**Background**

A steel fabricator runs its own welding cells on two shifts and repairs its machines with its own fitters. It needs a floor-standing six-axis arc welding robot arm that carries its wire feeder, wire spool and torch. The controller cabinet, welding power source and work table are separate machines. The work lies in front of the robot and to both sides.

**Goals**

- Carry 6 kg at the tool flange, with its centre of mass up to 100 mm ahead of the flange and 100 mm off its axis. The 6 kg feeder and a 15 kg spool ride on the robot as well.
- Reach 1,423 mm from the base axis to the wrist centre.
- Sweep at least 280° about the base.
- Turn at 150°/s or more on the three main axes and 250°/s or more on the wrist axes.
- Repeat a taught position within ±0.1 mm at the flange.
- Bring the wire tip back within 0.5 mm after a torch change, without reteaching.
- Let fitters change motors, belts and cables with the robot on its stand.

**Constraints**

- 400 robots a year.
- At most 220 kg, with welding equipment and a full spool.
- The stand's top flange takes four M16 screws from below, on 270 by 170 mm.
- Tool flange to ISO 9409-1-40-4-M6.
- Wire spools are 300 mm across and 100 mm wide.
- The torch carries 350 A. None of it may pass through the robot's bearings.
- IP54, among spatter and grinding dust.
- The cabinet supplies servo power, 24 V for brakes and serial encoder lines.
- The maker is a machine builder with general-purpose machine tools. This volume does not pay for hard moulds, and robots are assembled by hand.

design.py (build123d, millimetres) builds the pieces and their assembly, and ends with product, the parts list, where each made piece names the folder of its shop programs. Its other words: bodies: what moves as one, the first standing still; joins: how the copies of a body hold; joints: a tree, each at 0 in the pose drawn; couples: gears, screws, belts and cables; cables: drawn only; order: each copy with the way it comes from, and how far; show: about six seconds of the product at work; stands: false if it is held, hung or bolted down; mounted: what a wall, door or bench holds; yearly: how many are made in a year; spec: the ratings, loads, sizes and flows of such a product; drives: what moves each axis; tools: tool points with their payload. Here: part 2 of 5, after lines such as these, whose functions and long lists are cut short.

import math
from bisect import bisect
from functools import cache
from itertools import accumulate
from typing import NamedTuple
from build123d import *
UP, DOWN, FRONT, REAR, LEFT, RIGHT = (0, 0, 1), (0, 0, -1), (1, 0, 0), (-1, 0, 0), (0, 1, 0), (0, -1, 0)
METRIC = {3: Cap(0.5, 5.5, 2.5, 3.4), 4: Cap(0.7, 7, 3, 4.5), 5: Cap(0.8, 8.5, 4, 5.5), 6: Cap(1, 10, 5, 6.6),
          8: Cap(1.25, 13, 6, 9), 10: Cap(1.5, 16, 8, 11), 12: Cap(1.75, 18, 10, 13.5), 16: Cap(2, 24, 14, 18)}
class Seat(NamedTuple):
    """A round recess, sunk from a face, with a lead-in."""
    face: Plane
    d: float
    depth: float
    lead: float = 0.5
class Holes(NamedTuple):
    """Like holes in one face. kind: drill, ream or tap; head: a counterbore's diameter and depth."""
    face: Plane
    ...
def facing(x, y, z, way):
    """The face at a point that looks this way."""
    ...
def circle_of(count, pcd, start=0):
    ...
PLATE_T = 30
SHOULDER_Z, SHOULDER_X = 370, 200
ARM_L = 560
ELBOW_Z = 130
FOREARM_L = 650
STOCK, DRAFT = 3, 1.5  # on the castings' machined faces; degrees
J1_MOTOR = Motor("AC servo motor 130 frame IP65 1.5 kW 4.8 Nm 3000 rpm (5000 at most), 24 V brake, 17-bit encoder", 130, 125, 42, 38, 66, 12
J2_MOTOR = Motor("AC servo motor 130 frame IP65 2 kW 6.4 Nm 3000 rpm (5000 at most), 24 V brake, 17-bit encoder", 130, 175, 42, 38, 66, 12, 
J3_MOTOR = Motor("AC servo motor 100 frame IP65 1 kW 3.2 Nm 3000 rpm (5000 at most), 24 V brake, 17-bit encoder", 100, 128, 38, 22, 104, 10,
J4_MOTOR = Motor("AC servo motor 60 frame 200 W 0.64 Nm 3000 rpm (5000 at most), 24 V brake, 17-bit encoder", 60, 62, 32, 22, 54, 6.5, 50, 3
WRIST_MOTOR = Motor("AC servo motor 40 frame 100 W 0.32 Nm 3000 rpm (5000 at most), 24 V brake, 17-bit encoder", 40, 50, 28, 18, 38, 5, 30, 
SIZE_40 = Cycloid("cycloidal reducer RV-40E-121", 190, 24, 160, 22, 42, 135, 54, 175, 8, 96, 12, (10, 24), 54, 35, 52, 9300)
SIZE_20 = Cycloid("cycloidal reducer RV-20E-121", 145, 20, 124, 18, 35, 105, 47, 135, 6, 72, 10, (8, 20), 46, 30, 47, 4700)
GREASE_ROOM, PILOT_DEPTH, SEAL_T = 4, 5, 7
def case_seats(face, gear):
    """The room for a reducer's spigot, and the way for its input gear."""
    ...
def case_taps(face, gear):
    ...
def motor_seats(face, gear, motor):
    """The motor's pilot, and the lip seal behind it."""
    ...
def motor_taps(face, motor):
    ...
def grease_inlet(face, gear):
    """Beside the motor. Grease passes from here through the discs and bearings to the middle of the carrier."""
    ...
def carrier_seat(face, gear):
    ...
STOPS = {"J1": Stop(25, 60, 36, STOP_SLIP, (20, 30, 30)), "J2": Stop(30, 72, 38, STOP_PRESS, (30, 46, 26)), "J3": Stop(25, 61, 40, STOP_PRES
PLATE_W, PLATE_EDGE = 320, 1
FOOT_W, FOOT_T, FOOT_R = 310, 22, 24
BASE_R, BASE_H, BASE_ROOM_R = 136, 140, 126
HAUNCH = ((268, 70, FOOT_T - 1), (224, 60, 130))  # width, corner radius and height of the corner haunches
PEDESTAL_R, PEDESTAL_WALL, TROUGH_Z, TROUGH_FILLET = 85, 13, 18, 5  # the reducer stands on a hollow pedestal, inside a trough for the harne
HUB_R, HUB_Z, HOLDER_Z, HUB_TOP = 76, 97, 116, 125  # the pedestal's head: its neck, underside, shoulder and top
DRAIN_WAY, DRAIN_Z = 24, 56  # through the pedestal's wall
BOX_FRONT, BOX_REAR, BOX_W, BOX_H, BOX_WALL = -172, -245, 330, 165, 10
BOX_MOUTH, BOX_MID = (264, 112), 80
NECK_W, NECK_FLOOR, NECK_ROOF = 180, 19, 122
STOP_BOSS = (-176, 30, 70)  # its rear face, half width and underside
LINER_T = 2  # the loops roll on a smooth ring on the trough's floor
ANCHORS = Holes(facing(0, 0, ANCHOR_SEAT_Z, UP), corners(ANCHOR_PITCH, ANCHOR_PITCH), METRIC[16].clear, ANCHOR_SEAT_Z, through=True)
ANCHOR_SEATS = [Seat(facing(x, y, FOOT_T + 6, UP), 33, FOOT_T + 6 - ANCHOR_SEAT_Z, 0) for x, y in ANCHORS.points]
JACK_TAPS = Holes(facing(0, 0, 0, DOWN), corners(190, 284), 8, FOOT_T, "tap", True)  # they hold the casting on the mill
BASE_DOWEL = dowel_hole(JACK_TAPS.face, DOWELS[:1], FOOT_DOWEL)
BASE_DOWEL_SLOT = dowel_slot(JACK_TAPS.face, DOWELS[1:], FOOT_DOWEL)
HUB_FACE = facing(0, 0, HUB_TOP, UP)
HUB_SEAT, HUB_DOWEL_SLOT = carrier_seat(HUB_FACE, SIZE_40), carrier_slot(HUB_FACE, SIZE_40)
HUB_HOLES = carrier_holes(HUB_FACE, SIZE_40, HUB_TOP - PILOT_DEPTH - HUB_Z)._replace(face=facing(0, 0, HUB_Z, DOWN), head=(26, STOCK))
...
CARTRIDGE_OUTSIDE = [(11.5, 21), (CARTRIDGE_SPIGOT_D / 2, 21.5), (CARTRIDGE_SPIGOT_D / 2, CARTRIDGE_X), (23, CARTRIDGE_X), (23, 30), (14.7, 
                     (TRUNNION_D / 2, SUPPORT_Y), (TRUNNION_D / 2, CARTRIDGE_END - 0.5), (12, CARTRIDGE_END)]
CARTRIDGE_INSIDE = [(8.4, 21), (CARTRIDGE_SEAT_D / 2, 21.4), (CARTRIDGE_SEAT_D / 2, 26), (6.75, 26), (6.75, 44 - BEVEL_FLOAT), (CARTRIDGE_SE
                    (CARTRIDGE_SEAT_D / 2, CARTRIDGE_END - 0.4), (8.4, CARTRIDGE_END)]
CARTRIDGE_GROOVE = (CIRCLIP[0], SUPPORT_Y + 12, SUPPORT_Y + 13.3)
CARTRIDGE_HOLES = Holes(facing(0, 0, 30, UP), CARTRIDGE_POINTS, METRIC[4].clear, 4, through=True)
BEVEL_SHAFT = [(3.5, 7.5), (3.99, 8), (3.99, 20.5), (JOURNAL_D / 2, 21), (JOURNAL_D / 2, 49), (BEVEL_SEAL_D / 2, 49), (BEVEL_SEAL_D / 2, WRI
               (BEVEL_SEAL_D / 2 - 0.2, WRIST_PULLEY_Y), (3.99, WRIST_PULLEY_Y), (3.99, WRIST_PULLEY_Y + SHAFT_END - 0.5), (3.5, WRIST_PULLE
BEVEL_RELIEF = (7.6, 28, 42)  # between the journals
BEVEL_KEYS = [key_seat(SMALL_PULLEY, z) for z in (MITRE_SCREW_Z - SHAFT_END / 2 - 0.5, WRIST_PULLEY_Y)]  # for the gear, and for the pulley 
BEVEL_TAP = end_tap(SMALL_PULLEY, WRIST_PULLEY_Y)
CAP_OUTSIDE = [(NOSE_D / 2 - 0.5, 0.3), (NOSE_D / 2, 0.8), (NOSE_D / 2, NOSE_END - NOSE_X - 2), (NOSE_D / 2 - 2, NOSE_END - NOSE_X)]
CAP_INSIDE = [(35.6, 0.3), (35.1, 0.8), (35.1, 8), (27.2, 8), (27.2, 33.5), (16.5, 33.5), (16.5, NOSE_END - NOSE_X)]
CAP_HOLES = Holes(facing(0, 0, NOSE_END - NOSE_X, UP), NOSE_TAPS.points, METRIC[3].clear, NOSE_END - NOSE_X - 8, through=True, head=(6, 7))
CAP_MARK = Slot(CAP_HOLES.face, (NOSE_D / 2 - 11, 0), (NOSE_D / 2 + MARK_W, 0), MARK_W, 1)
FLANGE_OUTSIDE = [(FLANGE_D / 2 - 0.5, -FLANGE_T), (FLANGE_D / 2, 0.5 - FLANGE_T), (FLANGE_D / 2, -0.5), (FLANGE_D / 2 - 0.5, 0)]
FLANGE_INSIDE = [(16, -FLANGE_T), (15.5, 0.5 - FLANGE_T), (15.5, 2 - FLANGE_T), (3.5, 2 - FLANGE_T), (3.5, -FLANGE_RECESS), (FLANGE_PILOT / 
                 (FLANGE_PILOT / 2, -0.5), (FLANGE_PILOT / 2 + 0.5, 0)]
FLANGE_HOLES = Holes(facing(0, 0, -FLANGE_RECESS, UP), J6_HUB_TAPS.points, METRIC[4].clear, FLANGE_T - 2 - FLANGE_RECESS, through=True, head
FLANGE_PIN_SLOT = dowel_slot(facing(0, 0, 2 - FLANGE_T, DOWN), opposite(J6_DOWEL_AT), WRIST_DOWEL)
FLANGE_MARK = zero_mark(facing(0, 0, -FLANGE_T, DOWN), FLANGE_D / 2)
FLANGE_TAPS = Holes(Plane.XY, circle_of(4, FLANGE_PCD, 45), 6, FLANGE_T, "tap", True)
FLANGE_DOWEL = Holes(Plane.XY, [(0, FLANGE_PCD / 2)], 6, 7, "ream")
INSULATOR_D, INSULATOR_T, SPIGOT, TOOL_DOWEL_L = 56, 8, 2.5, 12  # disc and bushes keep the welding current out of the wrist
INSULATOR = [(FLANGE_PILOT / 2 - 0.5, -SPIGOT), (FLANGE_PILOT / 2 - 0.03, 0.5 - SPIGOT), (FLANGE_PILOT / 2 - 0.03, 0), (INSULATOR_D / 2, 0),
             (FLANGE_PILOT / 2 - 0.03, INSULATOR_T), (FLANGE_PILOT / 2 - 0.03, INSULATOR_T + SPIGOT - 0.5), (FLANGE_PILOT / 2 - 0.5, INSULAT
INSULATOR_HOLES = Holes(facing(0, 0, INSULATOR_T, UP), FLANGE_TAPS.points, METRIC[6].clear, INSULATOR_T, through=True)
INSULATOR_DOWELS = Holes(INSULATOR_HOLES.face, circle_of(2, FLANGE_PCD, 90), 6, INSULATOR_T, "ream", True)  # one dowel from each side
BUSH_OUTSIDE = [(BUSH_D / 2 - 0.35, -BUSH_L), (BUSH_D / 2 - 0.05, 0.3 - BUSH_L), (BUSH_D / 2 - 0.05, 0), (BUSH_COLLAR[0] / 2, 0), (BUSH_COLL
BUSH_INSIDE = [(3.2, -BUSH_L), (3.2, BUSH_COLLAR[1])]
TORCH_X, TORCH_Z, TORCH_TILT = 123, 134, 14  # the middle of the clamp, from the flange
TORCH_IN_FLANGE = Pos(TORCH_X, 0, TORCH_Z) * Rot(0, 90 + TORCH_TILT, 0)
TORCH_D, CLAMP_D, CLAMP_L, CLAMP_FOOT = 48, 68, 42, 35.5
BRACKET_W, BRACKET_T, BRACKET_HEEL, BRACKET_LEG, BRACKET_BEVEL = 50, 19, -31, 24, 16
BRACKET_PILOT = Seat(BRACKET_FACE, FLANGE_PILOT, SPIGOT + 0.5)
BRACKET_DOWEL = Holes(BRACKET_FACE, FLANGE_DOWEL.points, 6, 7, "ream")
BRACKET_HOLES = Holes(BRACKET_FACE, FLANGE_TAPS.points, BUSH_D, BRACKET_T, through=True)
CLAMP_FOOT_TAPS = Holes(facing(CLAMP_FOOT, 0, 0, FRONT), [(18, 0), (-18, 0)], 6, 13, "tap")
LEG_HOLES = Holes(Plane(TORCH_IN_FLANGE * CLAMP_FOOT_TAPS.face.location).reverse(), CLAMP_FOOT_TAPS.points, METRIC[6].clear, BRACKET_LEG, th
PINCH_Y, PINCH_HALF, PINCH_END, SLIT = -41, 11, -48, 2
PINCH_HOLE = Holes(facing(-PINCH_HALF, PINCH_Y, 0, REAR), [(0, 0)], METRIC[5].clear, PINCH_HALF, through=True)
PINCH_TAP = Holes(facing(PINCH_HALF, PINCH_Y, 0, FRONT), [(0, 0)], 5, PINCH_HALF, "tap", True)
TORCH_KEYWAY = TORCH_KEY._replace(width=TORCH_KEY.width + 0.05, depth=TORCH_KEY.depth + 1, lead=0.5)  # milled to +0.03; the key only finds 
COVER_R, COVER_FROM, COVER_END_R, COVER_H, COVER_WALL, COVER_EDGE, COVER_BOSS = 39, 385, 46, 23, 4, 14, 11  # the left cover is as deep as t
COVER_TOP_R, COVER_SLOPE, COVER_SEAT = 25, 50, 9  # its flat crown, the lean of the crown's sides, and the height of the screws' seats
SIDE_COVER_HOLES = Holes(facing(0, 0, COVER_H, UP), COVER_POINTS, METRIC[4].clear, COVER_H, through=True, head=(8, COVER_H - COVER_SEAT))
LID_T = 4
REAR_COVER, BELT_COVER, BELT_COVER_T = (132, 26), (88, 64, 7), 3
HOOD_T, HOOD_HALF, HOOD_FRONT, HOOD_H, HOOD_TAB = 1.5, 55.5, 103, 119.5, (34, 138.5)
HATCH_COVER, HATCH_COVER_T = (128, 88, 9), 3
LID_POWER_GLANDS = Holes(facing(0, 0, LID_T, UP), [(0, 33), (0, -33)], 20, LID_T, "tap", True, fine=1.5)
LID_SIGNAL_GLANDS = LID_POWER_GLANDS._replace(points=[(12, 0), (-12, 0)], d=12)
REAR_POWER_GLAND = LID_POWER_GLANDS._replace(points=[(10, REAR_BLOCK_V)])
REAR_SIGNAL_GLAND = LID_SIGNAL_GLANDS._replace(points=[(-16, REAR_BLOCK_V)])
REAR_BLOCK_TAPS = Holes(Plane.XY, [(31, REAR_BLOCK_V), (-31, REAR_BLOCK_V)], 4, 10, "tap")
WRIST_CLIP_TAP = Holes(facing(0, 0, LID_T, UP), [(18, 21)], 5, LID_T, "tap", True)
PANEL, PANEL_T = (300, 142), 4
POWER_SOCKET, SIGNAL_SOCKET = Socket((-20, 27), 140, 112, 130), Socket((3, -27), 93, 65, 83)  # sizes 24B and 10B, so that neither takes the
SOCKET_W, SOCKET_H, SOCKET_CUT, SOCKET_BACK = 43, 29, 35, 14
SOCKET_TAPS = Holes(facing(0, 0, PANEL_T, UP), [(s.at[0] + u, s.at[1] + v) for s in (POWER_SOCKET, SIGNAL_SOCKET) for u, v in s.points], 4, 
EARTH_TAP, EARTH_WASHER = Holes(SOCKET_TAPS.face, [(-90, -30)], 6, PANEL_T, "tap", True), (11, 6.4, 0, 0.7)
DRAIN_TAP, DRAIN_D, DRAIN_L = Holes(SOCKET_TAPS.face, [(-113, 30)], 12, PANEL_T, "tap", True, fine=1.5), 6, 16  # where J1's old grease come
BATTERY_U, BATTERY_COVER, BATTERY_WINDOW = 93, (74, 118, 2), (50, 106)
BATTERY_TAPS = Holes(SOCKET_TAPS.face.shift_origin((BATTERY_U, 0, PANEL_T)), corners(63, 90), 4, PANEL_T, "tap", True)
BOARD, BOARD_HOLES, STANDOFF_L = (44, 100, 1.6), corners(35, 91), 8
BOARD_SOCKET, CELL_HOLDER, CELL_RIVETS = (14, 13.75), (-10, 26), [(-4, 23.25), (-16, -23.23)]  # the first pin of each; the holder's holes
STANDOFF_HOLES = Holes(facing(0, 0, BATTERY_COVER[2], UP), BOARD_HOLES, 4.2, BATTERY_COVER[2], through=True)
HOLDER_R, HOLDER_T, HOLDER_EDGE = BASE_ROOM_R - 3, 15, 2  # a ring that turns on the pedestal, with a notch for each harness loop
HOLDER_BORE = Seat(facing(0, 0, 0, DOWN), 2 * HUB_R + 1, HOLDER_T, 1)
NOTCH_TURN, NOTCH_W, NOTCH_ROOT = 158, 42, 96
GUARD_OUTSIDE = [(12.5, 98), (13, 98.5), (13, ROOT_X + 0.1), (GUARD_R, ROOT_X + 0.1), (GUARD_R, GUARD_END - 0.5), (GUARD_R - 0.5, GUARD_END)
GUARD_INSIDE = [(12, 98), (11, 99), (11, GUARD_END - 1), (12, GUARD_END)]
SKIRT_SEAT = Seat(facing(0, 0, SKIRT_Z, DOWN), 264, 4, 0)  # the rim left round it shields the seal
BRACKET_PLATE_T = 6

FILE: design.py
FEEDER_X, FEEDER, FEEDER_FOOT, FEEDER_BEVEL, FEEDER_WALL = -120, (220, 170, 174), 12, 15, 3
FEEDER_NOSE = (68, 48)  # centre and radius of the plate's round front
FEEDER_TAPS = Holes(facing(0, 0, 0, DOWN), [(x, y) for x in (0, -90) for y in (60, -60)], 6, 16, "tap")
WIRE_Y, WIRE_Z = 47, 86  # the wire's line through the feeder
LATCHES, LATCH = [(59, 22), (-70, 22)], (26, 24, 10)
LOUVRES, LOUVRE_PITCH, LOUVRE_L = 6, 25, 72
FEEDER_BUTTONS = [(-19, 37), (4, 37)]  # wire inch and gas test
SPOOL_Y, SPOOL_Z, SPOOL_FOOT_Y, SPOOL_BRACKET_W = -166, 378, -96, 100
GUIDE_BACK, GUIDE_Z = 115, 560  # behind the spool's axis, so that the wire leaves the coil on a tangent
SPOOL_D, SPOOL_W, SPOOL_FROM, SPOOL_BARREL, WIRE_COIL_D, SPINDLE_D = 300, 100, 10, 200, 262, 50
DOME_D, DOME_WALL, DOME_SPLIT, DOME_H, DOME_BEAD = 324, 2, 94, 130, 0.5
WIRE_SLOT = (-130, -100, 44, 88)  # in the cover's back
GUIDE = [(16, 0), (16.5, 0.5), (16.5, 87), (13.5, 90)]
GUIDE_WIRE = 70
GUIDE_TAP = Holes(facing(0, 0, 0, DOWN), [(0, 0)], 8, 22, "tap")
GUIDE_THREAD = Holes(facing(0, 16.5, GUIDE_WIRE, LEFT), [(0, 0)], 10, 23, "tap")
GUIDE_WAY = Holes(GUIDE_THREAD.face, [(0, 0)], 4, 33, through=True)


# ================================================================ shapes that many pieces use
FLIP = Rot(180, 0, 0)


def on(link, face, lift=0):
    return link * face.location * Pos(0, 0, lift)


def over(link, holes, lift=0):
    """Above each hole of a pattern."""
    return [on(link, holes.face) * Pos(u, v, lift) for u, v in holes.points]


def under(link, holes):
    """At the far end of each through hole, looking away from it."""
    return [place * FLIP for place in over(link, holes, -holes.depth)]


def turned(*profile):
    """A solid of revolution about z, from (radius, z) corners."""
    with BuildPart() as round_part:
        with BuildSketch(Plane.XZ):
            Polygon(*counter_clockwise(profile), align=None)
        revolve(axis=Axis.Z)
    return round_part.part


def counter_clockwise(points):
    area = sum(a[0] * b[1] - a[1] * b[0] for a, b in zip(points, [*points[1:], points[0]]))
    return list(points) if area > 0 else list(points)[::-1]


def ring(outer_d, inner_d, z0, z1):
    return turned((inner_d / 2, z0), (outer_d / 2, z0), (outer_d / 2, z1), (inner_d / 2, z1))


def rounded_outline(points, radius=0):
    with BuildSketch() as outline:
        Polygon(*counter_clockwise(points), align=None)
        if radius:
            fillet(outline.vertices(), radius)
    return outline.sketch


def oblong(u0, u1, v0, v1, radius=0):
    return rounded_outline([(u0, v0), (u1, v0), (u1, v1), (u0, v1)], radius)


def prism(plane, outline, height, taper=0, edge=0):
    """An outline raised from a plane (sunk, if the height is negative), with draft and a rounded far edge."""
    way = plane.z_dir * math.copysign(1, height)
    face = (plane * outline).face()
    if face.normal_at().dot(way) < 0:
        face = -face
    with BuildPart() as raised:
        extrude(face, abs(height), taper=taper)
        if edge:
            fillet(raised.faces().sort_by(Axis((0, 0, 0), way))[-1].edges(), edge)
    return raised.part


def parted(outline, y0, y1, edges=(0, 0), taper=DRAFT):
    """An outline in x and z, drawn with draft to both sides of a parting at y = 0."""
    return [prism(Plane.XZ, outline, -y, taper, edge) for y, edge in zip((y0, y1), edges) if y]


def bore(*seats):
    """Sinks the seats into the part that is being built."""
    tools = []
    for face, d, depth, lead in seats:
        mouth = [(d / 2, -lead), (d / 2 + lead, 0)] if lead else [(d / 2, 0)]
        tools.append(face * turned((0, 0), (0, -depth), (d / 2, -depth), *mouth))
    add(tools, mode=Mode.SUBTRACT)


def drill(*patterns):
    """Drills, reams, taps and counterbores the part that is being built."""
    tools = []
    for holes in patterns:
        r, wall = holes.d / 2, [(holes.d / 2, -holes.depth)]
        if holes.kind == "tap" and not holes.through:
            wall += [(holes.core / 2, -holes.depth), (holes.core / 2, -holes.drilled)]
        point = 0 if holes.through else wall[-1][0] * math.tan(math.radians(20))
        mouth = [(holes.head[0] / 2, 0), (holes.head[0] / 2, -holes.head[1]), (r, -holes.head[1])] if holes.head else [(r, 0)]
        tool = turned((0, 0), *mouth, *wall, (0, wall[-1][1] - point))
        tools += [holes.face.location * Pos(u, v) * tool for u, v in holes.points]
    add(tools, mode=Mode.SUBTRACT)


def sink(*slots):
    """Mills slots into the part that is being built."""
    mouths = [prism(slot.face, slot._replace(width=slot.width + 2 * slot.lead).outline, -slot.lead, 45) for slot in slots if slot.lead]
    add([prism(slot.face, slot.outline, -slot.depth) for slot in slots] + mouths, mode=Mode.SUBTRACT)


def stock_on(face, outline=None, height=4 * STOCK):
    """What is milled off a face of a casting, within an outline or all over."""
    return prism(face, outline or oblong(-900, 900, -900, 900), height)


def gable(face, pull, stock, reach=140):
    """All that lies beyond a casting's stock on a face along the pull: a roof with its ridge on the parting."""
    eaves = stock - reach * math.tan(math.radians(DRAFT))
    across = Plane(face.origin, x_dir=pull, z_dir=Vector(pull).cross(face.z_dir))
    return prism(across.offset(-reach), rounded_outline([(-reach, eaves), (0, stock), (reach, eaves), (reach, 30), (-reach, 30)]), 2 * reach)


def face_off(*stock):
    add(list(stock), mode=Mode.SUBTRACT)


def disc(d):
    with BuildSketch() as outline:
        Circle(d / 2)
    return outline.sketch


def section(x, y0, y1, z0, z1, n, slope):
    """The outline across x: y0 to y1 wide, z0 to z1 high. n: 2 an ellipse, 6 nearly square. Both halves lean in by slope."""
    y, half, mid, edges = (y0 + y1) / 2, (y1 - y0) / 2, (z0 + z1) / 2, []
    for high in (z1 - mid, z0 - mid):
        lean = min(slope * abs(high), 0.6 * half)
        turns = [k * math.pi / 400 for k in range(401)]
        rise = [abs(math.sin(t)) ** (2 / n) if 0 < k < 400 else 0 for k, t in enumerate(turns)]
        fine = [Vector(x, y + (half - lean * r) * math.copysign(abs(math.cos(t)) ** (2 / n), math.cos(t)), mid + high * r) for t, r in zip(turns, rise)]
        run = [0, *accumulate((b - a).length for a, b in zip(fine, fine[1:]))]
        spots = [(bisect(run, s := run[-1] * k / 12) - 1, s) for k in range(1, 12)]
        points = [fine[0], *(fine[i] + (fine[i + 1] - fine[i]) * ((s - run[i]) / (run[i + 1] - run[i])) for i, s in spots), fine[-1]]
        ways = [Vector(0, -lean, way * high).normalized() * (run[-1] / 12) for way in (1, -1)]
        edges.append(Edge.make_spline(points, ways, parameters=list(range(13)), scale=False))
    return Wire(edges)


def barrel_end(row, depth):
    """Rows that close a link round a joint whose axis is y."""
    x, y0, y1, z0, z1, n = row
    return [(x + depth * (1 - math.sqrt(1 - f * f)), y0, y1, z0 * f, z1 * f, n) for f in (0.04, 0.12, 0.2, 0.3, 0.4, 0.5, 0.6, 0.7, 0.8, 0.87, 0.93, 0.97, 0.99, 1)]


def even(rows):
    """Rows at even steps, on curves that pass through the given ones and never overshoot them."""
    steps = [math.hypot(b[0] - a[0], max(abs(v - u) for u, v in zip(a[1:5], b[1:5]))) for a, b in zip(rows, rows[1:])]
    rates = [[(v - u) / h for u, v in zip(a, b)] for a, b, h in zip(rows, rows[1:], steps)]
    slopes = [rates[0], *([2 * p * q / (p + q) if p * q > 0 else 0 for p, q in zip(a, b)] for a, b in zip(rates, rates[1:])), rates[-1]]
    out, count = [], min(max(round(sum(steps) / 15), 20), 40)
    for i in range(count):
        s, k = i * sum(steps) / (count - 1), 0
        while k < len(steps) - 1 and s > steps[k]:
            s, k = s - steps[k], k + 1
        t, h = s / steps[k], steps[k]
        out.append([(1 + 2 * t) * (1 - t) ** 2 * a + t * (1 - t) ** 2 * h * p + t * t * (3 - 2 * t) * b + t * t * (t - 1) * h * q
                    for a, b, p, q in zip(rows[k], rows[k + 1], slopes[k], slopes[k + 1])])
    return out


def flowing(rows, start=0, end=0, at=Plane.XY):
    """A smooth solid along x through rows (x, y0, y1, z0, z1, n), drafted from its middle plane; start and end are the radii of round ends."""
    rows = (barrel_end(rows[0], start) if start else rows[:1]) + rows[1:-1] + (barrel_end(rows[-1], -end)[::-1] if end else rows[-1:])
    return Solid.make_loft([at * section(*row, math.tan(math.radians(DRAFT))) for row in even(rows)])


# ================================================================ castings: the skin, the cored room, and the piece as machined
@cache
def base_skin():
    floor = Plane.XY.offset(-STOCK)
    with BuildPart() as skin:
        add(prism(floor, oblong(-FOOT_W / 2, FOOT_W / 2, -FOOT_W / 2, FOOT_W / 2, FOOT_R), FOOT_T + STOCK, 2, 3))
        add(turned((0, 0), (BASE_R + 3, 0), (BASE_R, BASE_H + STOCK), (0, BASE_H + STOCK)))
        haunches = [Plane.XY.offset(z) * oblong(-w / 2, w / 2, -w / 2, w / 2, r) for w, r, z in HAUNCH]
        loft(haunches, ruled=True)
        add(prism(floor, oblong(BOX_FRONT - 12, -100, -NECK_W / 2, NECK_W / 2), BASE_H + 2 * STOCK, DRAFT))
        add(prism(floor, oblong(BOX_REAR - 5.5, BOX_FRONT + 2, -BOX_W / 2 - 2, BOX_W / 2 + 2, 18), BOX_H + STOCK, 1.2, 11))
    return skin.part


@cache
def base_room():
    """The trough round the pedestal, the neck and the connector box."""
    (boss_x, boss_half, boss_z), across = STOP_BOSS, Plane.YZ.offset(BOX_REAR + 12)
    with BuildPart() as room:
        with BuildSketch(Plane.XZ) as trough:
            Polygon((PEDESTAL_R, TROUGH_Z), (BASE_ROOM_R, TROUGH_Z), (BASE_ROOM_R, BASE_H + 30), (0, BASE_H + 30), (0, HUB_TOP + STOCK), (HUB_R + STOCK, HUB_TOP + STOCK),
                    (HUB_R + STOCK, HOLDER_Z + STOCK), (PEDESTAL_R, HOLDER_Z + STOCK), align=None)
            fillet(trough.vertices().group_by(Axis.Y)[0], TROUGH_FILLET)
        revolve(axis=Axis.Z)
        add(prism(across, oblong(-BOX_W / 2 + 14, BOX_W / 2 - 14, BOX_WALL, BOX_H - BOX_WALL, 8), BOX_FRONT - BOX_REAR - 24))
        add(prism(across, oblong(-BOX_MOUTH[0] / 2, BOX_MOUTH[0] / 2, BOX_MID - BOX_MOUTH[1] / 2, BOX_MID + BOX_MOUTH[1] / 2, 10), -40))
        add(prism(across, oblong(-NECK_W / 2 + 13, NECK_W / 2 - 13, NECK_FLOOR, NECK_ROOF, 8), 140))
        add(prism(Plane.XY.offset(NECK_ROOF), oblong(boss_x, -BASE_ROOM_R - 2, -boss_half, boss_half, 4), boss_z - NECK_ROOF, edge=3), mode=Mode.SUBTRACT)
    return room.part


@cache
def pedestal_room():
    """Open below, for the carrier's screws."""
    r = PEDESTAL_R - PEDESTAL_WALL
    with BuildPart() as room:
        add(prism(Plane.XY.offset(-30), disc(2 * r), HUB_Z + 30, edge=8))
        add(facing(0, 0, DRAIN_Z, REAR) * ring(DRAIN_WAY, 0, 0, PEDESTAL_R + 2))
    return room.part


def make_base():
    with BuildPart() as base:
        add(base_skin())
        add([base_room(), pedestal_room()], mode=Mode.SUBTRACT)
        face_off(stock_on(facing(0, 0, 0, DOWN)),
                 stock_on(facing(0, 0, BASE_H, UP), oblong(BOX_FRONT + 3, 200, -200, 200)),
                 stock_on(HUB_FACE, disc(2 * PEDESTAL_R), 2 * STOCK))
        face_off(stock_on(BOX_FACE), ring(2 * PEDESTAL_R + 8, 2 * HUB_R, HOLDER_Z, HUB_TOP))
        sink(STOP_SLOT, BASE_MARK, BASE_DOWEL_SLOT, HUB_DOWEL_SLOT)
        bore(HUB_SEAT, J1_SOCKET, *ANCHOR_SEATS)
        drill(ANCHORS, JACK_TAPS, BASE_DOWEL, HUB_HOLES, HUB_OUTLET, CLIP_TAPS, STOP_LOCK, BASE_EARTH, BOX_TAPS)
    return base.part


SPOOL_SEAT = oblong(-SPOOL_PAD[0] / 2 - 8, SPOOL_PAD[0] / 2 + 14, -SPOOL_PAD[1] / 2 - 12, 46, 11)
GATE_SEAT = oblong(JUNCTION_X - JUNCTION_L / 2 - 24, JUNCTION_X - JUNCTION_L / 2, -16, 42, 10.5)
STOP_NOTCH = oblong(-STOP_NOTCH_W / 2, STOP_NOTCH_W / 2, 0, DISC_R - BASE_R + STOP_NOTCH_R, STOP_NOTCH_R)


@cache
def turret_skin():
    shoulder = facing(SHOULDER_X, 0, SHOULDER_Z, LEFT)
    x, (long, wide) = JUNCTION_X, SPOOL_PAD
    with BuildPart() as skin:
        add(turned((0, SKIRT_Z - 14), (BASE_R, SKIRT_Z - 2), (BASE_R, DISC_LOW - 6), (BASE_R + 4, DISC_LOW - 2), (DISC_R - 3, DISC_LOW),
                   (DISC_R, DISC_LOW + 3), (DISC_R, DISC_HIGH - 5), (DISC_R - 5, DISC_HIGH), (DECK_D / 2 + 4, DECK_Z - 6),
                   (DECK_D / 2 - 2, DECK_Z + 2), (0, DECK_Z + 7)), rotation=(0, 0, 90))
        add(shoulder * turned((0, DRUM_END), (DRUM_R - 3, DRUM_END), (DRUM_R - 1, DRUM_END + 2), (DRUM_R + 2, 0), (DRUM_R + 0.4, J2_Y + STOCK), (0, J2_Y + STOCK)))
        add(parted(rounded_outline(SADDLE, 14), SADDLE_END, J2_Y + STOCK + 1, (8, 0)))
        add(parted(rounded_outline(LUG, 5), -LUG_HALF, LUG_HALF, (3, 3), 3))
        add(parted(oblong(x - JUNCTION_L / 2 - 1, x + JUNCTION_L / 2 + 1, DISC_HIGH - 12, JUNCTION_TOP + 9, 5), -JUNCTION_W / 2, JUNCTION_W / 2, (3, 0)))
        add(parted(oblong(x, 8 - DECK_D / 2, DISC_HIGH - 4, DECK_Z - 1), 14 - JUNCTION_W / 2, JUNCTION_W / 2 - 14))  # a web from the junction box to the deck
        add(parted(oblong(SPOOL_X - long / 2 + 4, SPOOL_X + long / 2 + 4, DISC_HIGH - 10, DECK_Z + 6, 6), SPOOL_PAD_Y - wide / 2, 0, (2, 0)))
    return skin.part


@cache
def turret_room():
    """Under the deck, with the cable way up into the junction box."""
    low, deck, half_l, half_w = J1_FACE.origin.Z - STOCK, J1_FACE.origin.Z + SIZE_40.spigot + GREASE_ROOM - STOCK, JUNCTION_L / 2 - JUNCTION_WALL, JUNCTION_W / 2 - JUNCTION_WALL - 2
    inner, boss = BASE_R - SKIRT_WALL, SIZE_40.flange_d / 2 + 4
    with BuildPart() as room:
        add(turned((0, 100), (inner, 100), (inner, 198), (inner - 6, 204), (boss + 6, 206), (boss + 2, 202), (boss, low), (SIZE_40.body_d / 2 - STOCK, low),
                   (SIZE_40.body_d / 2 - STOCK, deck), (20, deck), (20, DECK_Z + 30), (0, DECK_Z + 30)))
        add(prism(Plane.XY.offset(DECK_Z), oblong(JUNCTION_X - half_l, JUNCTION_X + half_l, -half_w, half_w, 9), JUNCTION_TOP - DECK_Z + 30))
        add(Pos(CABLE_WAY_X, 0) * block(*CABLE_WAY[:2], DISC_LOW + 4, DECK_Z, CABLE_WAY[2]))
    return room.part


@cache
def drum_room():
    """Inside the drum and the saddle, and behind the J2 reducer."""
    floor, cavity = J2_MOTOR_FACE.origin.Y - STOCK, J2_Y - SIZE_40.spigot - GREASE_ROOM + STOCK
    inner, spigot = DRUM_R - DRUM_WALL, SIZE_40.body_d / 2 - STOCK
    with BuildPart() as room:
        add(facing(SHOULDER_X, 0, SHOULDER_Z, LEFT) * turned((0, DRUM_END - 40), (inner, DRUM_END - 40), (inner, floor - 5), (inner - 5, floor), (20, floor), (20, cavity),
                                                           (spigot, cavity), (spigot, J2_Y + 30), (0, J2_Y + 30)))
        face_off(*(place * turned((0, 0), (DRUM_BOSS / 2, 0), (DRUM_BOSS / 2, -20), (0, -34)) for place in over(Pos(), DRUM_TAPS)))
        hollow = rounded_outline([(110, 222), (168, 222), (226, 290), (190, 330), (114, 330)], 8)
        add(prism(Plane.XZ.offset(-floor + 8), hollow, floor - 8 - SADDLE_END - 9))
        add(prism(Plane.XZ.offset(SADDLE_WALL - J2_Y), hollow - Pos(SHOULDER_X, SHOULDER_Z) * disc(2 * DRUM_R - 2), J2_Y - SADDLE_WALL))
    return room.part


def make_turret():
    with BuildPart() as turret:
        add(turret_skin())
        add([turret_room(), drum_room()], mode=Mode.SUBTRACT)
        face_off(stock_on(facing(0, 0, SKIRT_Z, DOWN)),
                 stock_on(J1_FACE, disc(SIZE_40.flange_d + 14)),
                 stock_on(J1_MOTOR_FACE, disc(DECK_D + 6)),
                 stock_on(SPOOL_TAPS.face, SPOOL_SEAT),
                 stock_on(JUNCTION_TAPS.face, oblong(-50, 50, -80, 80)),
                 stock_on(J2_FACE, oblong(-120, 120, -120, 140)),
                 stock_on(J2_MOTOR_FACE, disc(172)),
                 stock_on(TURRET_CONDUIT.face, disc(54)),
                 stock_on(J1_MOTOR_FACE, GATE_SEAT, JUNCTION_TOP - DECK_Z))
        face_off(prism(STOP_NOTCH_FACE, STOP_NOTCH, -STOP_NOTCH_DEPTH))
        bore(*case_seats(J1_FACE, SIZE_40), *motor_seats(J1_MOTOR_FACE, SIZE_40, J1_MOTOR), SKIRT_SEAT)
        bore(*case_seats(J2_FACE, SIZE_40), *motor_seats(J2_MOTOR_FACE, SIZE_40, J2_MOTOR), J2_SOCKET)
        sink(*TURRET_MARKS.values())
        drill(case_taps(J1_FACE, SIZE_40), motor_taps(J1_MOTOR_FACE, J1_MOTOR), grease_inlet(J1_MOTOR_FACE, SIZE_40))
        drill(case_taps(J2_FACE, SIZE_40), motor_taps(J2_MOTOR_FACE, J2_MOTOR), grease_inlet(J2_MOTOR_FACE, SIZE_40))
        drill(JUNCTION_TAPS, TURRET_CLAMP_TAPS, TURRET_CONDUIT, SPOOL_TAPS, HOLD_TAPS, DRUM_TAPS, *EYE_TAPS, *DRUM_PORTS)
    return turret.part


ALONG_ARM = Plane((0, 0, 0), x_dir=UP, z_dir=REAR)
CLAMP_SEAT = oblong(-CLAMP_PAD[1] / 2 - 14, CLAMP_PAD[1] / 2 + 14, -CLAMP_PAD[0] / 2 - 2, CLAMP_PAD[0] / 2 + 2, 11)
ARM_MIDDLE = Plane((0, 0, 0), x_dir=LEFT, z_dir=FRONT)


@cache
def arm_skin():
    with BuildPart() as skin:
        add(flowing(ARM_ROWS, ARM_LOW_R, ARM_TOP_R, ALONG_ARM))
        for face, r, (z0, z1, half, depth) in ((ARM_LOW_FACE, ARM_LOW_R - 4, ARM_LOW_BAR), (ARM_TOP_FACE, ARM_TOP_R - 4, ARM_TOP_BAR)):
            y, z = face.origin.Y, face.origin.Z
            bar = oblong(y + 3, y + depth, z + z0, z + z1, 6)
            hub = (face * ring(2 * r, 0, -42, 8)).fuse(*(prism(ARM_MIDDLE, bar, way * half, DRAFT, 2) for way in (1, -1)))
            add(hub - gable(face, FRONT, 5))
        web = oblong(ARM_TOP_FACE.origin.Y + 4, ARM_TOP_FACE.origin.Y + 32, ARM_L + ARM_TOP_BAR[1] - 14, ARM_L - 50, 3)  # from the J3 hub to its stop bar
        add([prism(ARM_MIDDLE, web, way * ARM_TOP_R / 2, DRAFT) for way in (1, -1)])
        for face in ARM_PADS:
            pad = oblong(180, CLAMP_Y + STOCK, face.origin.Z - CLAMP_PAD[0] / 2, face.origin.Z + CLAMP_PAD[0] / 2, 4)
            add([prism(ARM_MIDDLE, pad, way * CLAMP_PAD[1] / 2, 2, 2) for way in (1, -1)])
    return skin.part


@cache
def arm_room():
    with BuildPart() as room:
        add(flowing(ARM_ROOM_ROWS, ARM_LOW_R - 8, ARM_TOP_R - 9, ALONG_ARM))
        for seat, pocket in ((LOW_COVER, LOW_POCKET), (TOP_COVER, TOP_POCKET)):
            r, floor = seat.d / 2 + COVER_LAND / 2, -seat.depth - COVER_LAND
            add(seat.face * turned((0, floor), (r, floor), (r - floor, 0), (0, 0)), mode=Mode.SUBTRACT)
            add(pocket.face * ring(pocket.d - 2 * STOCK, 0, STOCK - 0.5 - pocket.depth, 20))
        add(prism(ARM_WINDOW.face.offset(-26), ARM_WINDOW._replace(width=ARM_WINDOW.width - 2 * STOCK).outline, 55))
    return room.part


def make_lower_arm():
    with BuildPart() as arm:
        add(arm_skin())
        add(arm_room(), mode=Mode.SUBTRACT)
        face_off(stock_on(ARM_LOW_FACE, disc(310)),
                 stock_on(ARM_TOP_FACE, disc(250)))
        face_off(*(stock_on(face, CLAMP_SEAT) for face in ARM_PADS))
        bore(carrier_seat(ARM_LOW_FACE, SIZE_40), carrier_seat(ARM_TOP_FACE, SIZE_20), LOW_COVER, TOP_COVER, LOW_POCKET, TOP_POCKET)
        sink(ARM_WINDOW_SEAT, ARM_WINDOW, *ARM_DOWEL_SLOTS.values(), *ARM_MARKS.values())
        drill(ARM_LOW_HOLES, ARM_TOP_HOLES, *ARM_OUTLETS.values(), LOW_COVER_TAPS, TOP_COVER_TAPS, *BAR_TAPS, *CLAMP_TAPS)
    return arm.part


J3_MOTOR_POCKET = oblong(-J3_MOTOR_SEAT[0], J3_MOTOR_SEAT[0], -90, J3_MOTOR_SEAT[1], 10.5)
HATCH_WAY = oblong(-HATCH[0] / 2, HATCH[0] / 2, -HATCH[1] / 2, HATCH[1] / 2, HATCH[2])


@cache
def elbow_hub_outline(more=0):
    hub, conduit = ELBOW_HUB_R + more, ELBOW_CONDUIT.face.origin
    with BuildSketch() as outline:
        Circle(hub)
        Polygon((-hub, 0), (hub, 0), (hub, conduit.Z - CONDUIT_BOSS - more), (conduit.X + CONDUIT_BOSS + more, conduit.Z - CONDUIT_BOSS - more),
                (conduit.X + CONDUIT_BOSS + more, ELBOW_WEB), (-hub, ELBOW_WEB), align=None)
        fillet([v for v in outline.vertices() if v.X > hub + 1 or v.Y > conduit.Z], 16)
        with Locations(J3_PIN):
            Circle(J3_BOSS_R + more)
        fillet(outline.vertices().filter_by_position(Axis.X, hub - 1, hub + 1).filter_by_position(Axis.Y, 20, ELBOW_Z), 6 - more)
    return outline.sketch

@cache
def elbow_skin():
    hub_y = J3_MOTOR_FACE.origin.Y - STOCK
    with BuildPart() as skin:
        add(flowing(ELBOW_ROWS, at=Plane.XZ))
        add([gable(REAR_FACE, LEFT, 4), gable(J4_SEATS[0].face, LEFT, 4)], mode=Mode.SUBTRACT)
        add(prism(Plane.XZ.offset(-hub_y), elbow_hub_outline(), hub_y - J3_Y - STOCK, DRAFT))
        add(parted(oblong(WING_X[0] - 6, WING_X[1] + 5, ELBOW_Z - WING_H / 2 - 3, ELBOW_Z + WING_H / 2 + 3, 8), WING_END - STOCK, 0, taper=1.1))
        add(parted(oblong(WING_X[0] + 4, BELT_BOX_X + 6, ELBOW_Z - BELT_BOX_H / 2 - 3, ELBOW_Z + BELT_BOX_H / 2 + 3, 10), BELT_BOX_END, 0, (5, 0), 1.1))
    return skin.part


@cache
def elbow_room():
    x0, x1, high, end = BELT_WAY
    with BuildPart() as room:
        add(flowing(ELBOW_ROOM_ROWS, at=Plane.XZ))
        add(prism(J3_SOCKET.face, disc(2 * J3_BOSS_R - 4), -J3_SOCKET.depth - 7, edge=5), mode=Mode.SUBTRACT)
        add(prism(Plane.XZ, oblong(x0, x1, ELBOW_Z - high / 2, ELBOW_Z + high / 2, 6), -end))
        add(J4_FACE * turned((0, -30), (28, -30), (28, STOCK), (54, STOCK), (54, 50), (0, 50)))
    return room.part


def make_elbow():
    with BuildPart() as elbow:
        add(elbow_skin())
        add(elbow_room(), mode=Mode.SUBTRACT)
        face_off(stock_on(J3_FACE),
                 stock_on(J3_MOTOR_FACE, J3_MOTOR_POCKET, STOCK + 1),
                 stock_on(TOP_TAPS.face),
                 stock_on(REAR_FACE),
                 stock_on(J4_SEATS[0].face),
                 stock_on(HOOD_TAPS.face),
                 stock_on(WING_FACE, oblong(-70, WING_SEAT, -70, 70)),
                 stock_on(BELT_FACE, oblong(-70, BELT_SEAT, -60, 60)))
        bore(*case_seats(J3_FACE, SIZE_20), *motor_seats(J3_MOTOR_FACE, SIZE_20, J3_MOTOR), *J4_SEATS, WING_BORE, BELT_BORE)
        bore(J3_SOCKET, J4_SEAL_SEAT, J4_SCREW_SEAT)
        face_off(prism(HATCH_FACE, HATCH_WAY, -HATCH_DEPTH))
        sink(*ELBOW_MARKS.values())
        drill(case_taps(J3_FACE, SIZE_20), motor_taps(J3_MOTOR_FACE, J3_MOTOR), grease_inlet(J3_MOTOR_FACE, SIZE_20), ELBOW_CONDUIT)
        drill(J4_HOLES, WING_TAPS, BELT_TAPS, REAR_TAPS, TOP_TAPS, HOOD_TAPS, HOOD_REAR_TAPS, HATCH_TAPS, LEAD_HOLE, PUSH_HOLES)
    return elbow.part


@cache
def forearm_skin():
    wrist = facing(FOREARM_L, 0, 0, LEFT)
    with BuildPart() as gap:
        for way in (1, -1):
            loft([Plane.XY.offset(way * z) * oblong(x, FOREARM_L + 80, -FORK_GAP - z / 40, FORK_GAP + z / 40, 6) for z, x in THROAT], ruled=True)
        for way, y in ((1, CHEEK_Y), (-1, SIDE_Y - J5_SUNK - J5_CHEEK - 2)):
            boss = wrist * turned((0, way * (y - 3)), (CHEEK_BOSS_R - 4, way * (y - 3)), (CHEEK_BOSS_R + 2, way * 45), (0, way * 45))
            add(boss - gable(facing(FOREARM_L, way * y, 0, (0, -way, 0)), UP, 0.5), mode=Mode.SUBTRACT)
    with BuildPart() as skin:
        add(flowing(FOREARM_ROWS))
        add((wrist * ring(2 * CHEEK_R, 0, -60, 60)).cut(*(gable(facing(FOREARM_L, way * SIDE_Y, 0, (0, way, 0)), UP, 5.5) for way in (1, -1))))
        flange = ROOT_FACE * turned((0, 10), (ROOT_D / 2, 10), (ROOT_D / 2, -ROOT_T - 1.5), (TUBE_R + 2, -ROOT_T - 5), (TUBE_R - 2, -ROOT_T - 12), (0, -ROOT_T - 12))
        add(flange - gable(ROOT_SEATS[0].face, UP, 4))
        add(gap.part, mode=Mode.SUBTRACT)
    return skin.part


@cache
def forearm_room():
    long, high = WINDOW
    with BuildPart() as room:
        add(flowing(FOREARM_ROOM_ROWS))
        add(facing(BULKHEAD_X, 0, 0, REAR) * ring(ROOT_D, BULKHEAD_WAY, 0, BULKHEAD_T), mode=Mode.SUBTRACT)
        add(prism(Plane.XZ.offset(-80), oblong(WINDOW_X - long / 2, WINDOW_X + long / 2, -high / 2, high / 2, 6), 160))
        add(ROOT_FACE * ring(ROOT_SEATS[1].d - 2 * STOCK, 0, -30, 35))
    return room.part


def make_forearm():
    with BuildPart() as forearm:
        add(forearm_skin())
        add(forearm_room(), mode=Mode.SUBTRACT)
        face_off(*(stock_on(face, oblong(SIDE_FROM, 800, -80, 80)) for face in SIDES.values()))
        face_off(stock_on(ROOT_SEATS[0].face))
        bore(*ROOT_SEATS, GUARD_SEAT, *J5_SEATS, SUPPORT_SEAT)
        bore(J5_CHEEK_SEAT)
        sink(ROOT_DOWEL_SLOT, *FOREARM_MARKS.values())
        drill(ROOT_TAPS, THROAT_TAP, J5_TAPS, *COVER_TAPS, *SLIDE_TAPS.values(), *JACK_PINS.values())
    return forearm.part


@cache
def wrist_skin():
    return flowing(WRIST_ROWS, WRIST_R) - gable(NOSE_FACE, UP, STOCK)


def make_wrist_body():
    with BuildPart() as wrist:
        add(wrist_skin())
        face_off(stock_on(NOSE_FACE))
        face_off(*(stock_on(face, disc(WRIST_SIDE_D)) for face in (TILT_SEAT.face, TRUNNION_SEATS[0].face)))
        bore(*NOSE_SEATS, *TRUNNION_SEATS, TILT_SEAT)
        sink(TILT_DOWEL_SLOT, WRIST_MARK)
        drill(NOSE_TAPS, TILT_TAPS, WRIST_PLUG, WRIST_OUTLET, WRIST_TAPS, *CARTRIDGE_TAPS)
    return wrist.part


# ================================================================ covers and sheet metal
class Bend(NamedTuple):
    """A leg folded up by 90 degrees. It begins at a point of the flat, runs out at an angle, and is so wide."""
    at: tuple
    way: float
    width: float
    radius: float

    @property
    def place(self):
        return Pos(*self.at) * Rot(0, 0, self.way)


def leg(bend, t, outline):
    """A bend and its leg, whose outline is drawn along the bend and up from the sheet's underside."""
    r = bend.radius
    with BuildPart() as folded:
        with BuildSketch(Plane.XZ):
            with Locations((0, r + t)):
                Circle(r + t)
                Circle(r, mode=Mode.SUBTRACT)
            Rectangle(r + t, r + t, align=Align.MIN, mode=Mode.INTERSECT)
        extrude(amount=bend.width / 2, both=True)
        extrude(Plane.YZ.offset(r) * outline, t, dir=FRONT)
    return bend.place * folded.part


def leg_outline(bend, t, height, radius, holes=()):
    with BuildSketch() as outline:
        add(oblong(-bend.width / 2, bend.width / 2, bend.radius + t, height))
        fillet(outline.vertices().group_by(Axis.Y)[-1], radius)
        for point, d in holes:
            with Locations(point):
                Circle(d / 2, mode=Mode.SUBTRACT)
    return outline.sketch


def clearance(points, screw):
    """Cuts holes for screws out of the sketch that is being drawn."""
    add([Pos(*point) * disc(METRIC[screw].clear) for point in points], mode=Mode.SUBTRACT)


PLATE_OUTLINE = oblong(-PLATE_W / 2, PLATE_W / 2, -PLATE_W / 2, PLATE_W / 2, 6)


def make_base_plate():
    with BuildPart() as plate:
        extrude(PLATE_OUTLINE, PLATE_T)
        chamfer(plate.edges().filter_by(Axis.Z, reverse=True), PLATE_EDGE)
        drill(PLATE_TAPS, STAND_TAPS, PLATE_HOLD_TAPS, PLATE_DOWELS)
    return plate.part


def make_connector_plate():
    with BuildPart() as panel:
        with BuildSketch():
            RectangleRounded(*PANEL, 8)
            clearance(BOX_TAPS.points, BOX_TAPS.d)
            for socket in (POWER_SOCKET, SIGNAL_SOCKET):
                with Locations(socket.at):
                    RectangleRounded(socket.cut, SOCKET_CUT, 2, mode=Mode.SUBTRACT)
            with Locations((BATTERY_U, 0)):
                RectangleRounded(*BATTERY_WINDOW, 3, mode=Mode.SUBTRACT)
        extrude(amount=PANEL_T)
        drill(SOCKET_TAPS, BATTERY_TAPS, EARTH_TAP, DRAIN_TAP)
    return panel.part


def make_battery_cover():
    with BuildPart() as cover:
        with BuildSketch():
            RectangleRounded(*BATTERY_COVER[:2], 5)
            clearance(BATTERY_TAPS.points, BATTERY_TAPS.d)
        extrude(amount=BATTERY_COVER[2])
        drill(STANDOFF_HOLES)
    return cover.part


def make_battery_board():
    with BuildPart() as board:
        with BuildSketch():
            RectangleRounded(*BOARD[:2], 2)
            with Locations(*BOARD_HOLES):
                Circle(1.6, mode=Mode.SUBTRACT)
            with Locations(*CELL_RIVETS):
                Circle(1.32, mode=Mode.SUBTRACT)
        extrude(amount=BOARD[2])
    return board.part


@cache
def holder_outline():
    with BuildSketch() as outline:
        Circle(HOLDER_R)
        with Locations(*(Rot(0, 0, 180 + way * NOTCH_TURN) * Pos(NOTCH_ROOT + HOLDER_R / 2, 0) for way in (1, -1))):
            RectangleRounded(HOLDER_R, NOTCH_W, 12, mode=Mode.SUBTRACT)
        fillet([v for v in outline.vertices() if abs(math.hypot(v.X, v.Y) - HOLDER_R) < 0.01 and abs(v.Y) > 1], 5)
    return outline.sketch


def make_holder_ring():
    with BuildPart() as holder:
        extrude(holder_outline(), HOLDER_T)
        chamfer(holder.edges().filter_by(Axis.Z, reverse=True), HOLDER_EDGE)
        bore(HOLDER_BORE)
    return holder.part


def make_trough_liner():
    with BuildPart() as liner:
        with BuildSketch():
            Circle(BASE_ROOM_R - TROUGH_FILLET)
            Circle(PEDESTAL_R + TROUGH_FILLET, mode=Mode.SUBTRACT)
            for screw in CLIP_TAPS.points:
                SlotCenterPoint(0.95 * Vector(screw), screw, METRIC[CLIP_TAPS.d].clear, mode=Mode.SUBTRACT)
        extrude(amount=LINER_T)
    return liner.part


def make_junction_lid():
    with BuildPart() as lid:
        with BuildSketch():
            RectangleRounded(JUNCTION_L - 2, JUNCTION_W - 2, 5)
            clearance(JUNCTION_TAPS.points, JUNCTION_TAPS.d)
        extrude(amount=LID_T)
        drill(LID_POWER_GLANDS, LID_SIGNAL_GLANDS)
    return lid.part


def make_drum_cap():
    window = J2_MOTOR.square + 3
    with BuildPart() as cap:
        with BuildSketch():
            Circle(DRUM_CAP_D / 2)
            RectangleRounded(window, window, 22, mode=Mode.SUBTRACT)
            SlotCenterPoint((window / 2, 0), grease_inlet(Plane.XY, SIZE_40).points[0], 18, mode=Mode.SUBTRACT)  # to reach the grease nipple
            clearance(DRUM_TAPS.points, DRUM_TAPS.d)
        extrude(amount=DRUM_CAP_T)
    return cap.part


def make_hub_cover(seat, taps):
    with BuildPart() as cover:
        with BuildSketch():
            Circle(seat.d / 2 - 0.5)
            clearance(taps.points, taps.d)
        extrude(amount=LID_T)
    return cover.part


def make_shoulder_cover():
    return make_hub_cover(LOW_COVER, LOW_COVER_TAPS)


def make_elbow_cover():
    return make_hub_cover(TOP_COVER, TOP_COVER_TAPS)


def make_rear_cover():
    with BuildPart() as cover:
        with BuildSketch():
            RectangleRounded(REAR_COVER[0], *REAR_COVER)
            clearance(REAR_TAPS.points + HOOD_REAR_TAPS.points + REAR_BLOCK_TAPS.points, 4)
        extrude(amount=LID_T)
        drill(REAR_POWER_GLAND, REAR_SIGNAL_GLAND, WRIST_CLIP_TAP)
    return cover.part


def make_hatch_cover():
    with BuildPart() as cover:
        with BuildSketch():
            RectangleRounded(*HATCH_COVER)
            clearance(HATCH_TAPS.points, HATCH_TAPS.d)
        extrude(amount=HATCH_COVER_T)
    return cover.part


def make_belt_cover():
    with BuildPart() as cover:
        with BuildSketch():
            RectangleRounded(*BELT_COVER)
            clearance(BELT_TAPS.points, BELT_TAPS.d)
        extrude(amount=BELT_COVER_T)
    return cover.part


HOOD_REAR, HOOD_EDGE = ELBOW_REAR - LID_T + HOOD_T, HOOD_HALF - HOOD_T  # where its bends begin
HOOD_BENDS = [*(Bend(((HOOD_REAR + 1 + HOOD_FRONT) / 2, way * HOOD_EDGE), way * 90, HOOD_FRONT - HOOD_REAR - 1, HOOD_T) for way in (1, -1)),
              Bend((HOOD_REAR, 0), 180, 2 * HOOD_EDGE - 2, HOOD_T)]
HOOD_TAB_HOLES = [(REAR_FACE.origin.Z - ELBOW_Z - v, u - WING_END + HOOD_T) for u, v in HOOD_REAR_TAPS.points]


def make_hood():
    (tab_half, tab_h), rear = HOOD_TAB, HOOD_BENDS[2]
    with BuildSketch() as rear_wall:
        add(leg_outline(rear, HOOD_T, HOOD_H, 3))
        add(oblong(-tab_half, tab_half, HOOD_H - 10, tab_h, 4))
        clearance(HOOD_TAB_HOLES, HOOD_REAR_TAPS.d)
    with BuildPart() as hood:
        with BuildSketch():
            add(oblong(HOOD_REAR, HOOD_FRONT, -HOOD_EDGE, HOOD_EDGE))
            with Locations(*((HOOD_REAR, way * HOOD_EDGE) for way in (1, -1))):
                Rectangle(2, 2, mode=Mode.SUBTRACT)
            clearance([(HOOD_TAPS.face.origin.X, v) for u, v in HOOD_TAPS.points], HOOD_TAPS.d)
        extrude(amount=HOOD_T)
        add([leg(bend, HOOD_T, leg_outline(bend, HOOD_T, HOOD_H, 3)) for bend in HOOD_BENDS[:2]])
        add(leg(rear, HOOD_T, rear_wall.sketch))
    return hood.part


def plate_taps(motor, t=MOTOR_PLATE_T):
    return Holes(facing(0, 0, t, UP), circle_of(4, motor.pcd, 45), motor.screw, t, "tap", True)


def slide_cuts(motor, points, screw):
    """The motor's pilot, and the slots in which a plate slides to tension its belt."""
    with BuildSketch() as cuts:
        Circle(motor.pilot_d / 2 + 0.15)
        with Locations(*points):
            SlotCenterToCenter(2 * SLIDE, METRIC[screw].clear)
    return cuts.sketch


def make_j4_motor_plate():
    with BuildPart() as plate:
        with BuildSketch():
            RectangleRounded(*J4_PLATE, 4)
            add(slide_cuts(J4_MOTOR, WING_TAPS.points, WING_TAPS.d), mode=Mode.SUBTRACT)
        extrude(amount=J4_PLATE_T)
        drill(plate_taps(J4_MOTOR, J4_PLATE_T))
    return plate.part


def jack_bend(joint):
    return Bend((JACK_X - 2 * MOTOR_PLATE_T - FOREARM_L + BELT_SPAN[joint], 0), 0, JACK_LUG[0], MOTOR_PLATE_T)


def jack_tap(joint):
    return Holes(facing(jack_bend(joint).at[0] + 2 * MOTOR_PLATE_T, 0, JACK_Z, FRONT), [(0, 0)], 4, MOTOR_PLATE_T, "tap", True)


def make_wrist_motor_plate(joint):
    bend = jack_bend(joint)
    with BuildPart() as plate:
        with BuildSketch():
            RectangleRounded(*WRIST_PLATE, 3)
            add(oblong(0, bend.at[0], -bend.width / 2, bend.width / 2))
            add(slide_cuts(WRIST_MOTOR, SLIDE_POINTS, 4), mode=Mode.SUBTRACT)
        extrude(amount=MOTOR_PLATE_T)
        add(leg(bend, MOTOR_PLATE_T, leg_outline(bend, MOTOR_PLATE_T, JACK_LUG[1], 3)))
        drill(plate_taps(WRIST_MOTOR), jack_tap(joint))
    return plate.part


def make_j5_motor_plate():
    return make_wrist_motor_plate("J5")


def make_j6_motor_plate():
    return make_wrist_motor_plate("J6")


def make_feeder_plate():
    (x, r), rear, half = FEEDER_NOSE, FEEDER_X - FEEDER[0] / 2, FEEDER[1] / 2 - 10
    with BuildPart() as plate:
        with BuildSketch():
            add(oblong(rear, rear + FEEDER[0], -half, half, 8))
            add(oblong(rear + FEEDER[0] - 10, x, -r, r))
            with Locations((x, 0)):
                Circle(r)
            clearance(TOP_TAPS.points, TOP_TAPS.d)
            clearance([(FEEDER_X + u, v) for u, v in FEEDER_TAPS.points], FEEDER_TAPS.d)
        extrude(amount=BRACKET_PLATE_T)
    return plate.part


SPOOL_BEND = Bend((0, SPOOL_Y - SPOOL_PAD_Y + BRACKET_PLATE_T + 8), -90, SPOOL_BRACKET_W, 8)


def make_spool_bracket():
    half, root, axle, guide, end = SPOOL_BRACKET_W / 2, SPOOL_BEND.radius + BRACKET_PLATE_T, SPOOL_Z - DECK_Z, GUIDE_Z - DECK_Z, 24
    with BuildSketch() as upright:
        Polygon((-half, root), (half, root), (half, axle + 40), (end - GUIDE_BACK, guide + end), (-end - GUIDE_BACK, guide + end), (-end - GUIDE_BACK, guide - end),
                (-half, axle), align=None)
        fillet(upright.vertices().filter_by_position(Axis.Y, root + 1, 2 * guide), 20)
        clearance([(0, axle)], 12)
        clearance([(-GUIDE_BACK, guide)], GUIDE_TAP.d)
    with BuildPart() as bracket:
        with BuildSketch() as foot:
            add(oblong(-half, half, SPOOL_BEND.at[1], SPOOL_FOOT_Y - SPOOL_PAD_Y))
            fillet(foot.vertices().group_by(Axis.Y)[-1], 8)
            clearance(SPOOL_TAPS.points, SPOOL_TAPS.d)
        extrude(amount=BRACKET_PLATE_T)
        add(leg(SPOOL_BEND, BRACKET_PLATE_T, upright.sketch))
    return bracket.part


@cache
def side_cover_outline(less=0):
    with BuildSketch() as outline:
        with Locations(((COVER_FROM + FOREARM_L) / 2, 0)):
            SlotCenterToCenter(FOREARM_L - COVER_FROM, 2 * (COVER_R - less))
        with Locations((FOREARM_L, 0)):
            Circle(COVER_END_R - less)
        fillet(outline.vertices().filter_by_position(Axis.X, FOREARM_L - COVER_END_R, FOREARM_L - 1), 40 + less)
    return outline.sketch


def side_cover_crown(less=0):
    slope, height = math.radians(COVER_SLOPE), COVER_H + STOCK - less
    r = COVER_TOP_R + (COVER_H + STOCK) * math.tan(slope) - less / math.cos(slope)
    with BuildSketch() as outline:
        with Locations(((COVER_FROM + FOREARM_L) / 2, 0)):
            SlotCenterToCenter(FOREARM_L - COVER_FROM, 2 * r)
    return prism(Plane.XY.offset(-STOCK), outline.sketch, height, COVER_SLOPE, COVER_EDGE - less)


@cache
def side_cover_skin():
    return prism(Plane.XY.offset(-STOCK), side_cover_outline(), COVER_H + 2 * STOCK, 2) & side_cover_crown()


@cache
def side_cover_room():
    with BuildSketch() as room:
        add(side_cover_outline(COVER_WALL + 0.5))
        for x, y in COVER_POINTS:
            with Locations((x, y + math.copysign(8, y)) if y else (x - 8, y)):
                SlotCenterToCenter(16, COVER_BOSS, rotation=90 if y else 0, mode=Mode.SUBTRACT)
    return prism(Plane.XY.offset(-STOCK), room.sketch, COVER_H + STOCK) & side_cover_crown(COVER_WALL)


def make_side_cover():
    with BuildPart() as cover:
        add(side_cover_skin())
        add(side_cover_room(), mode=Mode.SUBTRACT)
        face_off(stock_on(facing(0, 0, 0, DOWN)))
        drill(SIDE_COVER_HOLES)
    return cover.part


# ================================================================ turned and milled pieces
def lathed(outside, inside=None, groove=None):
    """A round piece from its outer and inner outlines, both with z rising; groove: diameter, from and to."""
    with BuildPart() as round_part:
        add(turned(*outside, *(inside or [(0, outside[0][1]), (0, outside[-1][1])])[::-1]))
        if groove:
            add(ring(groove[0] + 10, *groove), mode=Mode.SUBTRACT)
    return round_part.part


def stop_blank(stop):
    r, (neck_d, _, neck) = (stop.d + stop.fit) / 2, stop.sleeve
    top = neck_d / 2 if neck_d < stop.d else r
    shoulder = [(r, stop.height - neck - 2 * (r - top)), (top, stop.height - neck)] if top < r else []
    return [(r - 0.5, -stop.socket), (r, 1.5 - stop.socket), *shoulder, (top, stop.height - 1), (top - 1, stop.height)]


def stop_tap(stop):
    """To draw a bent pin."""
    return Holes(facing(0, 0, stop.height, UP), [(0, 0)], 12, 16, "tap")


def make_stop_post(stop):
    with BuildPart() as post:
        add(lathed(stop_blank(stop)))
        drill(stop_tap(stop))
    return post.part


def make_j1_stop_post():
    return make_stop_post(STOPS["J1"])


def make_j2_stop_post():
    return make_stop_post(STOPS["J2"])


def make_j3_stop_post():
    return make_stop_post(STOPS["J3"])


def make_guard_tube():
    return lathed(GUARD_OUTSIDE, GUARD_INSIDE)


@cache
def make_cartridge():
    with BuildPart() as cartridge:
        add(lathed(CARTRIDGE_OUTSIDE, CARTRIDGE_INSIDE, CARTRIDGE_GROOVE))
        drill(CARTRIDGE_HOLES)
    return cartridge.part


@cache
def make_bevel_shaft():
    with BuildPart() as shaft:
        add(lathed(BEVEL_SHAFT, groove=BEVEL_RELIEF))
        sink(*BEVEL_KEYS)
        drill(BEVEL_TAP)
    return shaft.part


def make_bevel_spacer():
    return ring(*BEVEL_SPACER)


def make_nose_cap():
    with BuildPart() as cap:
        add(lathed(CAP_OUTSIDE, CAP_INSIDE))
        sink(CAP_MARK)
        drill(CAP_HOLES)
    return cap.part

def make_tool_flange():
    with BuildPart() as flange:
        add(lathed(FLANGE_OUTSIDE, FLANGE_INSIDE))
        sink(FLANGE_MARK, FLANGE_PIN_SLOT)
        drill(FLANGE_HOLES, FLANGE_TAPS, FLANGE_DOWEL)
    return flange.part


def make_insulating_disc():
    with BuildPart() as insulator:
        add(lathed(INSULATOR))
        drill(INSULATOR_HOLES, INSULATOR_DOWELS)
    return insulator.part


def make_insulating_bush():
    return lathed(BUSH_OUTSIDE, BUSH_INSIDE)


def make_wire_guide():
    with BuildPart() as guide:
        add(lathed(GUIDE))
        drill(GUIDE_TAP, GUIDE_THREAD)
        drill(GUIDE_WAY)
    return guide.part


@cache
def torch_bracket_outline():
    """In x and z of the flange: a plate across the flange, and a leg along the torch."""
    def on_leg(out, along):
        point = (TORCH_IN_FLANGE * Pos(out, 0, along)).position
        return point.X, point.Z

    def where_leg_meets(out, x):
        return on_leg(out, (x - on_leg(out, 0)[0]) / math.cos(math.radians(TORCH_TILT)))

    back, front, inner = INSULATOR_T, INSULATOR_T + BRACKET_T, CLAMP_FOOT + BRACKET_LEG
    with BuildSketch() as outline:
        Polygon((back, BRACKET_HEEL), (front, BRACKET_HEEL), where_leg_meets(inner, front), on_leg(inner, CLAMP_L / 2), on_leg(CLAMP_FOOT, CLAMP_L / 2),
                where_leg_meets(CLAMP_FOOT, back), align=None)
        chamfer(outline.vertices().sort_by(Axis.Y)[-1], BRACKET_BEVEL)
        fillet(outline.vertices().sort_by_distance(where_leg_meets(inner, front))[0], 12)
    return outline.sketch


def make_torch_bracket():
    with BuildPart() as bracket:
        extrude(Plane.XZ * torch_bracket_outline(), BRACKET_W / 2, both=True)
        bore(BRACKET_PILOT)
        drill(BRACKET_DOWEL, BRACKET_HOLES, LEG_HOLES)
    return bracket.part


@cache
def torch_clamp_outline():
    with BuildSketch() as outline:
        Circle(CLAMP_D / 2)
        add(oblong(0, CLAMP_FOOT, -BRACKET_W / 2, BRACKET_W / 2))
        add(oblong(-PINCH_HALF, PINCH_HALF, PINCH_END, 0))
        fillet([v for v in outline.vertices() if abs(math.hypot(v.X, v.Y) - CLAMP_D / 2) < 0.01 and v.Y], 6)
    return outline.sketch


CLAMP_BORE = Seat(facing(0, 0, CLAMP_L / 2, UP), TORCH_D, CLAMP_L)


def make_torch_clamp():
    with BuildPart() as clamp:
        extrude(torch_clamp_outline(), CLAMP_L / 2, both=True)
        bore(CLAMP_BORE)
        sink(TORCH_KEYWAY)
        extrude(oblong(-SLIT / 2, SLIT / 2, PINCH_END, 0), CLAMP_L / 2, both=True, mode=Mode.SUBTRACT)
        drill(CLAMP_FOOT_TAPS, PINCH_HOLE, PINCH_TAP)
    return clamp.part


# ================================================================ standard parts
def hexagon(across_flats):
    with BuildSketch() as outline:
        RegularPolygon(across_flats / 2, 6, major_radius=False)
    return outline.sketch


def block(u, v, z0, z1, radius=0):
    return prism(Plane.XY.offset(z0), oblong(-u / 2, u / 2, -v / 2, v / 2, radius), z1 - z0)
